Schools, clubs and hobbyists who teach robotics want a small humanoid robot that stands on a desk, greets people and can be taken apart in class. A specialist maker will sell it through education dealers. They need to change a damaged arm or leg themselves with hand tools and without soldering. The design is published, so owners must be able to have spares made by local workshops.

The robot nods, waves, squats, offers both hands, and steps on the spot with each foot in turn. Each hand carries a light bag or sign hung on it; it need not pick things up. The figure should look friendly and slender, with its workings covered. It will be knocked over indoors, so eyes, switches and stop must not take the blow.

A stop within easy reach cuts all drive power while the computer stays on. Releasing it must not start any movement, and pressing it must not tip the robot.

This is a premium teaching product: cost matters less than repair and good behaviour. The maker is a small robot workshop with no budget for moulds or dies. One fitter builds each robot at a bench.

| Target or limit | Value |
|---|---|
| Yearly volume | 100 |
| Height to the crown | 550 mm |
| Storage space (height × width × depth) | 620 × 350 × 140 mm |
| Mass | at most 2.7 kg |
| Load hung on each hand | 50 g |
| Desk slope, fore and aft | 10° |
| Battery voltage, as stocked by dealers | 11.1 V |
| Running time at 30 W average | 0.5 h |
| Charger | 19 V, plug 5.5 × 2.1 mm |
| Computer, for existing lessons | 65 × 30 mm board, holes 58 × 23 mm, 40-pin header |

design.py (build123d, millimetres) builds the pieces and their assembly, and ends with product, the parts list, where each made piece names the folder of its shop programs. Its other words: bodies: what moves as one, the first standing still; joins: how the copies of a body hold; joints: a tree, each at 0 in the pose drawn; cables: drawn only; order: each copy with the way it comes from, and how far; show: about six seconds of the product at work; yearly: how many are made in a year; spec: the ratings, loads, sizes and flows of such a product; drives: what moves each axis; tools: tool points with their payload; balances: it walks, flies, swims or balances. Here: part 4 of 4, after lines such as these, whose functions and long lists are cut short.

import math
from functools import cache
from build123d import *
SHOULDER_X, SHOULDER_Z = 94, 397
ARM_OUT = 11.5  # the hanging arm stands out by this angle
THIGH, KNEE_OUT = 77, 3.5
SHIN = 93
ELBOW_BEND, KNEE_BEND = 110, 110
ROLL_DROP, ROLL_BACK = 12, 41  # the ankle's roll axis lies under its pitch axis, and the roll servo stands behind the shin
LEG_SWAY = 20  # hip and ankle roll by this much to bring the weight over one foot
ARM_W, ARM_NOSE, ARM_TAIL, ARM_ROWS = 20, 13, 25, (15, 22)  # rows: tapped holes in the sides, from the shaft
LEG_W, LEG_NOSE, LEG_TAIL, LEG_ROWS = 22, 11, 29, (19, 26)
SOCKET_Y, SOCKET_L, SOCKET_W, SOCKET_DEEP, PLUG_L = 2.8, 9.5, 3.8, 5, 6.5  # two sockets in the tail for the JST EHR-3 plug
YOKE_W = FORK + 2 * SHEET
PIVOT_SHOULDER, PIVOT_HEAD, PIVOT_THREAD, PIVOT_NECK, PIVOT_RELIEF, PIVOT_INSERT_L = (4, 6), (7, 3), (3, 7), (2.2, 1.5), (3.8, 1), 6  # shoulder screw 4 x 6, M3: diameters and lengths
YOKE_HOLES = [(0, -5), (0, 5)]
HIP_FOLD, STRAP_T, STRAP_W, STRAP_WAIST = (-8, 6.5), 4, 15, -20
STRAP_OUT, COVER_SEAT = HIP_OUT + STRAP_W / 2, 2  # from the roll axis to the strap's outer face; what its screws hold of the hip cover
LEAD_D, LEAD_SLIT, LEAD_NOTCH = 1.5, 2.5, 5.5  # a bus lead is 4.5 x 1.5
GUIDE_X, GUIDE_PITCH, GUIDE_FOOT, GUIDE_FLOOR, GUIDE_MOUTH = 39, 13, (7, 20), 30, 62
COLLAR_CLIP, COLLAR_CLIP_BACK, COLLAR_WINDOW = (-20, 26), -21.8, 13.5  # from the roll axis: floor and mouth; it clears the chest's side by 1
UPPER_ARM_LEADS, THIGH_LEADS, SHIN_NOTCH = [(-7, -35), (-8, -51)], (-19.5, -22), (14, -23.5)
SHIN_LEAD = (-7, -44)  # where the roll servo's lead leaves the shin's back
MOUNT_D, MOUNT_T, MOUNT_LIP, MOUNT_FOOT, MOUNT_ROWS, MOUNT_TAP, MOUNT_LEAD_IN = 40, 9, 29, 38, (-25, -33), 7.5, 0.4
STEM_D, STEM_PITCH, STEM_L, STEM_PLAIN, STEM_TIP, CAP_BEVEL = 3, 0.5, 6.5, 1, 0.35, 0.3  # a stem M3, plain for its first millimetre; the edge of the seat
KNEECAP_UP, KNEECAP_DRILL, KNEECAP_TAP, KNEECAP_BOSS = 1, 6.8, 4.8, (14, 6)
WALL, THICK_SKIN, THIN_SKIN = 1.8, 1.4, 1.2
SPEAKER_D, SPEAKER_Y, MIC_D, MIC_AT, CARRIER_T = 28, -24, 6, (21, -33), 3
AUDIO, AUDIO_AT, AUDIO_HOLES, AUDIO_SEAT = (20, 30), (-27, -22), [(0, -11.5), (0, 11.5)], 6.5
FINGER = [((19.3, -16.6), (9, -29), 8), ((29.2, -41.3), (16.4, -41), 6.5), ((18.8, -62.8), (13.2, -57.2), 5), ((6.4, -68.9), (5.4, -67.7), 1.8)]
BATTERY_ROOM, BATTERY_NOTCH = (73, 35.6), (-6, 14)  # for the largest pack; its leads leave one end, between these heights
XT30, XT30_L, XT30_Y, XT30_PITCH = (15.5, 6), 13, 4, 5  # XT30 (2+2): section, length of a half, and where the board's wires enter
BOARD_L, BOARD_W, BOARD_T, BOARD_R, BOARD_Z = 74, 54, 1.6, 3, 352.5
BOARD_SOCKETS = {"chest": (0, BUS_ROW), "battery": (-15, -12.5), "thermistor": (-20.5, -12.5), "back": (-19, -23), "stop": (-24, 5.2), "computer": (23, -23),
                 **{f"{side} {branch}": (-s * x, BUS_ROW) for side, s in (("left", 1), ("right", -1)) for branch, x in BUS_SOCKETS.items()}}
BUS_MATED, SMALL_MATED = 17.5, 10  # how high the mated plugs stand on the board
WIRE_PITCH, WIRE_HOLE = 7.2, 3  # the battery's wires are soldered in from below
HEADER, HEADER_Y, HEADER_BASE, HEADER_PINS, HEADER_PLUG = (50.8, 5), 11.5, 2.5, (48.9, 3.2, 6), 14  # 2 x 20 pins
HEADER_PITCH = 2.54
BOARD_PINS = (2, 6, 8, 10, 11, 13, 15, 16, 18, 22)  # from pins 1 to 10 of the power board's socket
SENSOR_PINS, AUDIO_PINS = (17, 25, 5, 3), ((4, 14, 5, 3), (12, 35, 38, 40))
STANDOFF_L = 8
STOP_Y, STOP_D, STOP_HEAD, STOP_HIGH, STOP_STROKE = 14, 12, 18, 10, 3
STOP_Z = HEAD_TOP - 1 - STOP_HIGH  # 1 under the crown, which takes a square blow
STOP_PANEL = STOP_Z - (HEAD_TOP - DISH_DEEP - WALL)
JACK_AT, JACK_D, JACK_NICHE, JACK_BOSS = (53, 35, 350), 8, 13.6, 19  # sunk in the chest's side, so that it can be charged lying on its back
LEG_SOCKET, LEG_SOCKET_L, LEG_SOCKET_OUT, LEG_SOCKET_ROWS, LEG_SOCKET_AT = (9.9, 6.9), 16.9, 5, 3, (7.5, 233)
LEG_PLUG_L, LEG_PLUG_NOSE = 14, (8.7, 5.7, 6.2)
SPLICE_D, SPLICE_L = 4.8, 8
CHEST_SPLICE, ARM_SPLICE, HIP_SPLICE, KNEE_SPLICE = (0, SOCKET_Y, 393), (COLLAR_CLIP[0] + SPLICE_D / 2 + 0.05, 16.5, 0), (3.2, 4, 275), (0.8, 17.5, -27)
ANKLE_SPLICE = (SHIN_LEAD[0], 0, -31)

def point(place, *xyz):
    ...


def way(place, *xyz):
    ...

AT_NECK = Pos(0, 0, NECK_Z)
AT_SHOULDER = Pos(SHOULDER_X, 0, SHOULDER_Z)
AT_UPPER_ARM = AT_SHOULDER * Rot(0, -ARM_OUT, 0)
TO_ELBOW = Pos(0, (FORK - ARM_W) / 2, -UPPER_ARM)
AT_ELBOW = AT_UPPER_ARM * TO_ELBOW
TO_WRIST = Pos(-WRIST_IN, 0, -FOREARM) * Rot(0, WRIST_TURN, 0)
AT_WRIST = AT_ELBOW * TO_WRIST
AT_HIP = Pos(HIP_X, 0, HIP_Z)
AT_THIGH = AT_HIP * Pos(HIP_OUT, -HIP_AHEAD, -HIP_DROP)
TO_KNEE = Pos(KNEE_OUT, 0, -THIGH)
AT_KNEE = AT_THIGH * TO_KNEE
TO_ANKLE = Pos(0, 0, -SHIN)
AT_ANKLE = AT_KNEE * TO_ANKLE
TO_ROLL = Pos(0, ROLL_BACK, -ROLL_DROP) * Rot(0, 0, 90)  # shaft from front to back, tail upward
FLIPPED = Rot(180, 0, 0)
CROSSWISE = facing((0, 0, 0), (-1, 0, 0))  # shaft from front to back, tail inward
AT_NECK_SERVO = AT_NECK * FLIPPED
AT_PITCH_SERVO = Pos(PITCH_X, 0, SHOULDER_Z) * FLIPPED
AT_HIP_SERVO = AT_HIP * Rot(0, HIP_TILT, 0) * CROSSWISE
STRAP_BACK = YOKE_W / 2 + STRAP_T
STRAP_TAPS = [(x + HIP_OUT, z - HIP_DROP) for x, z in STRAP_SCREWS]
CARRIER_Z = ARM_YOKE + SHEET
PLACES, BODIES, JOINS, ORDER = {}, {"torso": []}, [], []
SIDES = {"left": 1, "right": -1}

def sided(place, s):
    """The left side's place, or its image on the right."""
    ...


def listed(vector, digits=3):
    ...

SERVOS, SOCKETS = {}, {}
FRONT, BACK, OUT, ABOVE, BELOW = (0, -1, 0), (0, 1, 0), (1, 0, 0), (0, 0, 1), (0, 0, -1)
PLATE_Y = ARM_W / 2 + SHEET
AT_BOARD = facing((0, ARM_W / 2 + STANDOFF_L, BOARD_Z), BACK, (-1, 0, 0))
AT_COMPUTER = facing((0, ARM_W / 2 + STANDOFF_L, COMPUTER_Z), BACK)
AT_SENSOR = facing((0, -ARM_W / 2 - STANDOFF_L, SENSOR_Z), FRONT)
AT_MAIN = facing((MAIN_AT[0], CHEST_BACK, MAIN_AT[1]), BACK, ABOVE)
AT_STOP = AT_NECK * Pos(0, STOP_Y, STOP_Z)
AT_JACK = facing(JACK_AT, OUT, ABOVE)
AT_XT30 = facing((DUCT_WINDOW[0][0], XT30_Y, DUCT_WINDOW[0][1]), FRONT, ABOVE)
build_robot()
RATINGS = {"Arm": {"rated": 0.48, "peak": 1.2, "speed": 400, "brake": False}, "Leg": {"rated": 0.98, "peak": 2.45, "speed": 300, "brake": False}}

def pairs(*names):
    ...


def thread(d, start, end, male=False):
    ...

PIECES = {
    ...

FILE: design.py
    "Stop nut": {"bought": "panel nut M12 x 0.75", "finish": "nickel", "material": "brass C360", "grams": 1.1, "threads": [thread(STOP_D, (0, 0, -STOP_PANEL), (0, 0, -STOP_PANEL - 3))]},
    "Charging socket": {"bought": "JACK 5.5x2.1"},
    "Socket nut": {"bought": "panel nut M8 x 1", "finish": "nickel", "material": "brass C360", "grams": 0.6, "threads": [thread(JACK_D, (0, 0, -WALL), (0, 0, -WALL - 2))]},
    "Servo screw": {"bought": "ISO10642 M2x6", "finish": "blackened steel"},
    "Long servo screw": {"bought": "ISO10642 M2x8", "finish": "blackened steel"},
    "Strap screw": {"bought": "ISO10642 M2x10", "finish": "blackened steel"},
    "Cheek screw": {"bought": "ISO4762 M3x10", "finish": "blackened steel"},
    "Centre screw": {"bought": "ISO4762 M3x6", "finish": "blackened steel"},
    "Hub screw": {"bought": "ISO4762 M2x20"},
    "Yoke screw": {"bought": "ISO7380 M3x6", "finish": "blackened steel"},
    "Frame screw": {"bought": "ISO7380 M3x8"},
    "Shell screw": {"bought": "ISO4762 M3x12"},
    "Spine bolt": {"bought": "ISO7380 M3x30"},
    "Board screw": {"bought": "ISO7380 M2.5x6"},
    "Limb screw": {"bought": "TAPPING 2.2x9.5"},
    "Short screw": {"bought": "TAPPING 2.2x6.5"},
    "Pivot screw": {"bought": "shoulder screw 4 x 6, M3, 12.9", "finish": "blackened steel", "material": "alloy steel 12.9", "grams": 1.7,
                    "threads": [thread(PIVOT_THREAD[0], (0, 0, -PIVOT_NECK[1]), (0, 0, -PIVOT_THREAD[1]), True)]},
    "Lock nut": {"bought": "ISO10511 M3"},
    "Spine dowel": {"bought": "ISO2338 3x24"},
    "Hub dowel": {"bought": "ISO2338 2.5x6"},
    "Clinch nut": {"bought": "CLINCH M3"},
    "Standoff": {"bought": "STANDOFF M2.5x8"},
    "Insert M3": {"bought": "INSERT M3x4"},
    "Pivot insert": {"bought": "INSERT M3x6"},
    "Insert M2": {"bought": "INSERT M2x4"},
}
for name, s in zip(pairs("hip strap"), SIDES.values()):
    PIECES[name]["threads"] = ([thread(2, (s * x, YOKE_W / 2, z), (s * x, STRAP_BACK, z)) for x, z in STRAP_TAPS]
                               + [thread(3, (s * STRAP_OUT, y, 0), (s * (STRAP_OUT - STRAP_T), y, 0)) for _, y in YOKE_HOLES])
for name in ("Shoulder cap", "Hip cap", "Elbow cap", "Knee side cap", "Hub cap"):
    PIECES[name]["threads"] = [thread(STEM_D, (0, 0, -STEM_PLAIN), (0, 0, -STEM_L), True)]
PIECES["Kneecap"]["threads"] = [thread(2, (0, 0, 0), (0, 0, KNEECAP_TAP))]
PIECES["Bearing mount"]["threads"] = [thread(3, (s * ARM_W / 2, y, MOUNT_T / 2), (s * (ARM_W / 2 - MOUNT_TAP), y, MOUNT_T / 2)) for s in (-1, 1) for y in MOUNT_ROWS]


def hinge(name, on, moves, place, axis, low, high):
    return {"name": name, "type": "hinge", "on": on, "moves": moves, "at": listed(place.position), "axis": listed(way(place, *axis), 5), "range": [low, high]}


# Ranges count from the pose as drawn. Positive: the head nods, a limb swings forward or outward, a knee bends, the toes lift, a foot's outer edge lifts.
JOINTS = [hinge("neck", "torso", "head", AT_NECK, (1, 0, 0), -25, 25)]
for side, s in SIDES.items():
    forward, outward = (-1, 0, 0), (0, -s, 0)
    JOINTS += [hinge(f"{side} {name}", on if on == "torso" else f"{side} {on}", f"{side} {moves}", sided(place, s), axis, low, high) for name, on, moves, place, axis, low, high in (
        ("shoulder pitch", "torso", "shoulder", AT_SHOULDER, forward, -70, 100),
        ("shoulder roll", "shoulder", "upper arm", AT_SHOULDER, outward, -ARM_OUT, 90 - ARM_OUT),
        ("elbow", "upper arm", "forearm", AT_ELBOW, forward, 0, ELBOW_BEND),
        ("wrist", "forearm", "claw", AT_WRIST, forward, -60, 60),
        ("hip roll", "torso", "hip", AT_HIP, outward, -LEG_SWAY, 40),
        ("hip pitch", "hip", "thigh", AT_THIGH, forward, -20, 90),
        ("knee", "thigh", "shin", AT_KNEE, (1, 0, 0), 0, KNEE_BEND),
        ("ankle", "shin", "ankle cross", AT_ANKLE, forward, -35, 35),
        ("ankle roll", "ankle cross", "foot", AT_ANKLE * Pos(0, 0, -ROLL_DROP), outward, -LEG_SWAY, LEG_SWAY))]
JOINTS += [{**hinge("main switch", "torso", "main rocker", AT_MAIN * Pos(0, 0, 1), (0, 1, 0), 0, 20), "holds_by": ["Main rocker-1", "Main switch-1"]},
           {"name": "stop button", "type": "slide", "on": "head", "moves": "stop button", "at": listed(AT_STOP.position), "axis": BELOW, "range": [0, STOP_STROKE],
            "holds_by": ["Stop button-1", "Stop switch-1"]}]


def lead(d, finish, *runs, s=1):
    """A cable. A run is a body, a frame and the corners that the cable rounds there; from run to run it crosses a joint."""
    through = []
    for body, frame, corners in runs:
        spots = [point(frame, *corner) for corner in corners]
        ways = [(b - a).normalized() for a, b in zip(spots, spots[1:])]
        stations = [(spots[0], ways[0])]
        for corner, come, go in zip(spots[1:], ways, ways[1:]):
            reach = 3.2 * d * math.tan(math.radians(come.get_angle(go)) / 2)
            stations += [(corner - come * reach, come), (corner + go * reach, go)]
        through += [[body, listed((s * p.X, p.Y, p.Z), 2), listed((s * w.X, w.Y, w.Z))] for p, w in stations + [(spots[-1], ways[-1])]]
    return {"d": d, "finish": finish, "through": through}


def plug(servo, y, tail, out=0):
    """A point over the plug in one of a servo's sockets."""
    return tuple(point(servo, 0, y * SOCKET_Y, tail + PLUG_L - SOCKET_DEEP + out))


def socket(name, y, dx=0, dz=0):
    """A point over one of the power board's sockets."""
    at = point(AT_BOARD, *BOARD_SOCKETS[name], 0)
    return (at.X + dx, y, at.Z + dz)


# Rails, all from the power board:
#   battery, 11.1 V 1.5 Ah, by two 14 AWG wires, the XT30 plug, which isolates it, and the 15 A fuse; two more wires bring its thermistor to the charger
#   charging socket, 19 V 1.5 A, through a 2 A fuse to the charger: 1 A up to 12.6 V, then constant voltage; it stops when the pack is full, cold or hot
#   switched supply, 0.5 A, from the pack through a 2 A fuse or from the socket, and through the main switch: the 5 V converter
#   servo rail, 11.1 V, through two transistors in series. Main switch and stop button hold the first on, with no logic between; the second hangs on
#     the watchdog, which drops out 0.47 s after the computer's last beat, and on a latch that the stop button clears and only the computer sets again,
#     once the user has confirmed. The computer reads the voltage behind each transistor, and so finds one that has failed short. The servos have no brakes
#   5 V, 2 A: the computer and the audio module; the computer's 3.3 V feeds the inertial sensor; 3.3 V, 0.1 A: bus buffer, latch and watchdog
# Each servo holds its driver and its encoder. Seven flat three-core bus branches (rail, ground, data; 20 AWG silicone) leave the board on 8 A plugs, and each bears
# all its servos at stall. A branch forks in crimped, sleeved splices into 22 AWG drops, so that no servo's 3 A plug carries more than 2.7 A:
#   chest, 3 x 1.3 = 3.9 A, 5 A fuse: drops to the neck and to both shoulder pitch servos
#   each arm, 3.9 A, 5 A fuse: one drop to shoulder roll, one to the elbow and on to the wrist (2.6 A). It unplugs at the board's corner, with the chest's rear off
#   each hip, 2 x 2.7 = 5.4 A, 6.3 A fuse: down the spine; one drop to hip roll, one through a row of the leg's plug to hip pitch
#   each knee, 6.7 A, 7 A fuse: down the spine and through the other row of the leg's plug; one drop to the knee, and on to a splice in the shin,
#     with drops to ankle pitch and ankle roll. A leg unplugs from outside
# All nineteen at stall draw 33 A at 11.1 V, and are expected to stay under 30 A as the pack sags, which is to be tested: pack, plug and transistors bear that until the main fuse blows
# Slack: behind shoulder pitch, shoulder roll, elbow, hip and ankle the leads hang in free loops, as long as the joint's whole range asks, and slide through nothing;
# at the knee the lead bows inside the shin. Loops and bows are drawn as they lie at rest
# A bus lead is 4.5 wide. It is tied beside each plug, between the jaws, at each slit and round the hip strap; ties and the plugs on the power board are left out
# The two pairs of the chest's rear shell end in one plug, and are long enough to hold the shell 90 off while it is plugged in. The stop button has a plug of its own
# The computer's header, by its pin numbers:
#   power board: 5 V 2, ground 6; send 8 (TXD), receive 10 (RXD), turn the bus round 11, beat 13, arm 15; read back: stop button 16, first transistor 18, second 22.
#     The last six are pulled low while the computer starts, so that nothing arms; it then switches those pull-downs off
#   inertial sensor: 3.3 V 17, ground 25, SCL 5, SDA 3
#   audio module: 5 V 4, ground 14, SCL 5, SDA 3; I2S bit clock 12, word clock 35, in 38, out 40. Pins 3 and 5 each take two wires in one crimp
# Loudspeaker and microphone hang on the audio module, by two wires each. One of the board's screws ties ground to the frame.
BUS, RED, DARK, GREY = (LEAD_D, "black rubber"), "red rubber", "black rubber", "grey rubber"
BOARD_Y = ARM_W / 2 + STANDOFF_L + BOARD_T
HERE, GAP_Z, SIGNAL_Z = Pos(), 381.2, 383  # bus leads and signal wires pass between the two boards at these heights
BUS_Y, SMALL_Y = BOARD_Y + BUS_MATED + 4.9, BOARD_Y + SMALL_MATED + 4  # where leads turn, over their plugs
PIN_TOP, HEADER_TOP = BOARD_Y + HEADER_BASE + HEADER_PINS[2], BOARD_Y + HEADER_BASE + HEADER_PLUG


def from_board(name, x, y):
    """Out of a bus socket, over its plug, and between the two boards into the frame."""
    return [socket(name, 27), socket(name, BUS_Y), (x, BUS_Y, GAP_Z), (x, y, GAP_Z)]


def onto_pin(number, y):
    """From y into the plug on the computer's header. Pin 1 lies at the card's end, and the odd pins are the inner row."""
    column, row = divmod(number - 1, 2)
    at = point(AT_COMPUTER, HEADER_PITCH * (column - 9.5), HEADER_Y + HEADER_PITCH * (row - 0.5), 0)
    return [(at.X, y, at.Z), (at.X, PIN_TOP, at.Z)]


def to_header(x, number):
    """From behind the rear plate, under the computer, and over the plug to one of its pins."""
    return [(x, 15, SIGNAL_Z), (x, HEADER_TOP + 3, SIGNAL_Z), *onto_pin(number, HEADER_TOP + 3)]


def beside(spot, dx=0, dy=0, dz=0):
    return (spot[0] + dx, spot[1] + dy, spot[2] + dz)


CABLES = [lead(*BUS, ("torso", HERE, [*from_board("chest", 0, SOCKET_Y), CHEST_SPLICE])),
          lead(*BUS, ("torso", HERE, [beside(CHEST_SPLICE, dz=SPLICE_L), plug(AT_NECK_SERVO, -1, ARM_TAIL)]))]
LOOP_BACK, CLIP_X, GUIDE_Y = 59, COLLAR_CLIP[0] + LEAD_D, GUIDE_FLOOR + LEAD_D / 2 + 0.05

LEG_IN, LEG_OUT = PLATE_Y + LEG_SOCKET_OUT - LEG_SOCKET_L, PLATE_Y + LEG_SOCKET_OUT + LEG_PLUG_L - LEG_PLUG_NOSE[2]  # where wires enter the socket and leave the plug
for side, s in SIDES.items():
    shoulder, upper, fore, hip, thigh, shin, cross = (f"{side} {link}" for link in ("shoulder", "upper arm", "forearm", "hip", "thigh", "shin", "ankle cross"))
    (in_x, in_z), (out_x, out_z) = UPPER_ARM_LEADS
    (hip_z, knee_z), knee_fork = THIGH_LEADS, beside(KNEE_SPLICE, 0.8, dz=-SPLICE_L)
    (shin_x, shin_z), ankle_fork = SHIN_LEAD, beside(ANKLE_SPLICE, dz=-SPLICE_L)
    leg_x, hip_row, knee_row = LEG_SOCKET_AT[0], LEG_SOCKET_AT[1] + LEG_SOCKET_ROWS / 2, LEG_SOCKET_AT[1] - LEG_SOCKET_ROWS / 2
    CABLES += [lead(*BUS, *runs, s=s) for runs in (
        [("torso", HERE, [beside(CHEST_SPLICE, LEAD_D), beside(CHEST_SPLICE, LEAD_D, dz=-5), (19.5, SOCKET_Y, 386), (19.5, SOCKET_Y, 362), plug(AT_PITCH_SERVO, -1, ARM_TAIL, 8.5), plug(AT_PITCH_SERVO, -1, ARM_TAIL)])],
        [("torso", HERE, [socket("left arm", 27), socket("left arm", BUS_Y), (35, BUS_Y - 1, 388), (45, GUIDE_Y, SHOULDER_Z), (69, GUIDE_Y, SHOULDER_Z),
                          (69, LOOP_BACK, SHOULDER_Z), (79, LOOP_BACK, SHOULDER_Z), (79, LOOP_BACK - 6, SHOULDER_Z)]),
         (shoulder, AT_SHOULDER, [(CLIP_X, COLLAR_CLIP[1] + 4, 0), (CLIP_X, ARM_SPLICE[1] + SPLICE_L, 0)])],
        [(shoulder, AT_SHOULDER, [(CLIP_X, ARM_SPLICE[1], 0), (CLIP_X, 11.6, 0), (-31.2, 11.6, -1), (-31.2, 0, -SOCKET_Y), plug(CROSSWISE, 1, ARM_TAIL, -0.2)])],
        [(shoulder, AT_SHOULDER, [(CLIP_X + LEAD_D, ARM_SPLICE[1] + SPLICE_L, 0), (CLIP_X + LEAD_D, 30, 0), (-7, 38, -7)]),
         (upper, AT_UPPER_ARM, [(in_x, 32, in_z), (in_x, 5, in_z), (in_x, 5, -45), (-3, -2.2, -50), plug(TO_ELBOW, -1, ARM_TAIL, 4), plug(TO_ELBOW, -1, ARM_TAIL)])],
        [(upper, AT_UPPER_ARM, [plug(TO_ELBOW, 1, ARM_TAIL), plug(TO_ELBOW, 1, ARM_TAIL, 8.5), (out_x, 9, out_z), (out_x, 29, out_z), (out_x + 2, 37, out_z - 12)]),
         (fore, AT_ELBOW, [(0, 36, -3), (0, 28, -13.5), (0, 5, -13.5), (-7, 0, -29), (-11, -SOCKET_Y, -60), (-10.5, -SOCKET_Y, -72),
                           plug(TO_WRIST, -1, ARM_TAIL, 6.5), plug(TO_WRIST, -1, ARM_TAIL)])],
        [("torso", HERE, [*from_board("left hip", 12.5, 4), (2.5, 4, 360), beside(HIP_SPLICE, dz=SPLICE_L)])],
        [("torso", HERE, [HIP_SPLICE, (2.5, 4, 242), plug(AT_HIP_SERVO, -1, LEG_TAIL, 4.5), plug(AT_HIP_SERVO, -1, LEG_TAIL)])],
        [("torso", HERE, [beside(HIP_SPLICE, dy=-LEAD_D), beside(HIP_SPLICE, dy=-LEAD_D, dz=-7), (2.5, -1, 256), (2.5, -3.4, 245), (leg_x, -5.9, hip_row), (leg_x, LEG_IN, hip_row)])],
        [("torso", HERE, [*from_board("left knee", 5.5, -5), (2.5, -5, 360), (2.5, -5, 245), (leg_x, -7.5, knee_row), (leg_x, LEG_IN, knee_row)])],
        [("torso", HERE, [(leg_x, LEG_OUT, hip_row), (leg_x, LEG_OUT + 8.5, hip_row), (26, LEG_OUT + 8.5, hip_row)]),
         (hip, AT_THIGH, [(-8, 24.5, 29), (0, 24.5, 26), (0, 24.5, 10), (0, 49, 4)]),
         (thigh, AT_THIGH, [(0, 52, hip_z + 8), (0, 45, hip_z), (0, 14, hip_z), (-2, 14, -35.5), (0, SOCKET_Y, -35.5), plug(FLIPPED, -1, LEG_TAIL)])],
        [("torso", HERE, [(leg_x, LEG_OUT, knee_row), (leg_x, LEG_OUT + 10.5, knee_row), (27, LEG_OUT + 10.5, knee_row)]),
         (hip, AT_THIGH, [(-8, 26.2, 29), (0, 26.2, 26), (0, 26.2, 11.5), (0, 51, 6)]),
         (thigh, AT_THIGH, [(0, 54, knee_z + 9), (0, 46, knee_z), (*KNEE_SPLICE[:2], knee_z), KNEE_SPLICE])],
        [(thigh, AT_THIGH, [beside(knee_fork, dy=-0.8), beside(knee_fork, dy=-0.8, dz=-5), (1.7, -SOCKET_Y, -40), plug(TO_KNEE, -1, LEG_TAIL)])],
        [(thigh, AT_THIGH, [beside(knee_fork, dy=0.8), beside(knee_fork, dy=0.8, dz=-3), (KNEE_OUT, 12.6, -47), (KNEE_OUT, 12, -64)]),
         (shin, AT_KNEE, [(-4, 9, -19), (shin_x, 0, -27), ANKLE_SPLICE])],
        [(shin, AT_KNEE, [beside(ankle_fork, dy=-0.8), (shin_x, -SOCKET_Y, -51), plug(TO_ANKLE, -1, LEG_TAIL, 4.5), plug(TO_ANKLE, -1, LEG_TAIL)])],
        [(shin, AT_KNEE, [beside(ankle_fork, dy=0.8), (shin_x, 0.8, shin_z), (shin_x, 24, shin_z)]),
         (cross, AT_ANKLE, [(-SOCKET_Y, 60, 44), (-SOCKET_Y, 60, 22), plug(TO_ROLL, 1, ARM_TAIL, 7.5), plug(TO_ROLL, 1, ARM_TAIL)])])]
for k, colour in ((1, RED), (-1, DARK)):
    (x, y, z), pack, far = AT_XT30.position, -BATTERY_ROOM[0] / 2, XT30_Y - 2 * XT30_L
    pole, feeler = socket("battery", BOARD_Y - BOARD_T, 0, k * WIRE_PITCH / 2), socket("thermistor", BOARD_Y - BOARD_T, 0, 1.8 * k)
    power, (signal_x, signal_z) = z + k * XT30_PITCH / 2, (x + 1.3 * k, z + 5.5)
    main, stop, jack = point(AT_MAIN, 3.5 + 3.5 * k, 0, -20), (2.5 * k, STOP_Y, STOP_Z - 23), point(AT_JACK, 1.5 * k, 0, -13)
    stop_x, _, stop_z = socket("stop", 0, k)
    CABLES += [
        lead(3.2, colour, ("torso", HERE, [(pack, -23, 374 - 4 * k), (-49 + 2 * k, -23, 374 - 4 * k), (-49 + 2 * k, -24, power + 2), (-24, far - 10.3, power), (x, far - 10.3, power), (x, far, power)])),
        lead(3.2, colour, ("torso", HERE, [(x, y, power), pole])),
        lead(0.8, GREY, ("torso", HERE, [(pack, -26 + 1.3 * k, 366), (-41, -26 + 1.3 * k, 366), (-41, -26 + 1.3 * k, signal_z + 2), (signal_x, far - 6 - k, signal_z), (signal_x, far, signal_z)])),
        lead(0.8, GREY, ("torso", HERE, [(signal_x, y, signal_z), feeler])),
        lead(1, RED, ("torso", HERE, [(stop_x, 27, stop_z), (stop_x, BUS_Y - 3, stop_z), (25 + 0.6 * k, BUS_Y - 3, GAP_Z + 1), (25 + 0.6 * k, 14.5, GAP_Z + 1), (6.5 + 0.6 * k, 14.5, 405), (6.5 + 0.6 * k, 14.5, 419)]),
             ("head", AT_NECK, [(6.5 + 0.6 * k, 14.5, 13), (6.5 + 0.6 * k, 14.5, 30), (28 + k, 32, 50), (stop[0], STOP_Y, 72), stop]))]
    for pin, wire, way_round in (
            (2 - k, RED, [main, (main.X, 18 - 1.5 * k, main.Z), (-57, 18 - 1.5 * k, 343 - k), (-36, 31, 338 - k), (8, 31, 336 - k)]),
            (-2 - k, colour, [jack, (33.5 + k, jack.Y, jack.Z), (38 + k, 29, 364 - k), (56 - k, 22, 372 - k), (57 - k, 19, 355), (50, 21, 341 + k)])):
        x, _, z = socket("back", 0, -pin)
        CABLES.append(lead(1.2, wire, ("torso", HERE, [*way_round, (x, SMALL_Y, z + 10), (x, SMALL_Y, z), (x, 27, z)])))
for k, (pin, colour) in enumerate(zip(BOARD_PINS, [RED, DARK] + 8 * [GREY])):  # the socket's odd pins are its upper row
    column, row = divmod(k, 2)
    (x, _, z), y = socket("computer", 0, 4 - 2 * column, 1 - 2 * row), HEADER_TOP + 3.3 + 1.1 * row
    CABLES.append(lead(1, colour, ("torso", HERE, [(x, 25, z), (x, SMALL_Y + row, z), (column - 27, y, 345), (column - 27, y, GAP_Z), *onto_pin(pin, y + 0.8 * column)])))
for k, (pin, colour) in enumerate(zip(SENSOR_PINS, [RED, DARK] + 2 * [GREY])):
    over, out = 2 * k - 3, 1.2 * k
    CABLES.append(lead(0.8, colour, ("torso", HERE, [point(AT_SENSOR, over, -5, BOARD_T + 3), point(AT_SENSOR, over, -5, 13 - out), (18 - out, out - 31, 393), (18 - out, 0, 393),
                                                    *to_header(18 - out, pin)])))
AUDIO_TOP = CARRIER_Z + AUDIO_SEAT + BOARD_T + 4.5
for k, pins, colours in zip((-1, 1), AUDIO_PINS, ([RED, DARK] + 2 * [GREY], 4 * [GREY])):  # two flat four-core leads, which fan out at their ends
    for core, pin, colour in zip((-1.5, -0.5, 0.5, 1.5), pins, colours):
        lane, x, y = 2.5 * k + 0.8 * core, AUDIO_AT[0] - 7.7, AUDIO_AT[1] + 3 * k + 1.5 * core
        CABLES.append(lead(0.8, colour, ("torso", HERE, [*reversed(to_header(lane, pin)), (lane, 14, 409), (lane, 14, 419)]),
                           ("head", AT_NECK, [(lane, 14.5, 13), (lane, 14.5, 40), (x, y, 40), (x, y, AUDIO_TOP)])))
for k, end in ((1, (0, SPEAKER_Y, CARRIER_Z + 6.5)), (-1, (*MIC_AT, CARRIER_Z + 4.2))):
    for dy, colour in ((-0.8, RED), (0.8, DARK)):
        x, y = AUDIO_AT[0] + 7.2, AUDIO_AT[1] + 4 * k + dy
        CABLES.append(lead(0.8, colour, ("head", AT_NECK, [(x, y, AUDIO_TOP), (x, y, 36), (end[0], end[1] + dy, 36), (end[0], end[1] + dy, end[2])])))


def crouch(side, hip):
    """A leg bent so that its ankle stays under its hip and its sole flat."""
    ankle = round(math.degrees(math.asin(THIGH / SHIN * math.sin(math.radians(hip)))))
    return {f"{side} hip pitch": hip, f"{side} knee": hip + ankle, f"{side} ankle": ankle}


def weight_on(side, free):
    """Legs and torso lean to that side until the weight is over its sole; the ankles roll back by as much, and both soles stay flat."""
    legs, torso = {side: 15, free: -14}, {side: 9, free: -9}
    return {**crouch(side, 35), **crouch(free, 15), **{f"{leg} ankle roll": lean for leg, lean in legs.items()},
            **{f"{leg} hip roll": torso[leg] - lean for leg, lean in legs.items()}, f"{side} shoulder roll": 55, f"{free} shoulder roll": 15}


def step(free):
    """The free foot lifts, and comes down again."""
    return [{"move": crouch(free, 40), "seconds": 0.35}, {"move": crouch(free, 15), "seconds": 0.35}]


product = {
    "name": "Faceted humanoid robot, 19 axes",
    "yearly": 100,
    "pieces": PIECES,
    "bodies": BODIES,
    "joins": JOINS,
    "joints": JOINTS,
    "drives": [{"joint": joint, "by": [case, output], **RATINGS[kind]} for joint, (kind, case, output) in SERVOS.items()],
    # A claw grips nothing: the load is hung in it, and lies on the fingertips.
    "tools": [{"on": f"Claw-{k}", "at": listed(point(sided(AT_WRIST, s), 0, 0, FINGER[-1][1][1])), "payload_kg": 0.05} for k, s in enumerate(SIDES.values(), 1)],
    "balances": True,  # by its hips, its ankles and the inertial sensor, on both feet or on one
    "cables": CABLES,
    "order": ORDER,
    "spec": {"size": [314, 123, 550], "grams": 2100, "volts": 11.1, "watts": 30, "run_hours": 0.5},
    "show": [
        {"move": {"neck": 15, "left shoulder pitch": 90, "left shoulder roll": 35, "left elbow": 80, "left wrist": 30, "right shoulder roll": 10}, "seconds": 1},
        {"move": {"neck": -15, "left shoulder roll": 60, "left elbow": 45, "left wrist": -40}, "seconds": 0.6},
        {"move": {"neck": 10, "left shoulder roll": 30, "left elbow": 90, "left wrist": 40}, "seconds": 0.6},
        {"move": {"neck": 0, "left shoulder pitch": 40, "left shoulder roll": 0, "left elbow": 50, "left wrist": 30,
                  "right shoulder pitch": 40, "right shoulder roll": 0, "right elbow": 50, "right wrist": 30, **crouch("left", 40), **crouch("right", 40)}, "seconds": 1.1},
        {"move": {**weight_on("left", "right"), "left shoulder pitch": 10, "right shoulder pitch": 10}, "seconds": 0.8},
        *step("right"),
        {"move": {**weight_on("right", "left"), "right wrist": -30}, "seconds": 1},
        *step("left"),
        {"move": {name: 0 for name in SERVOS}, "seconds": 0.8},
    ],
}
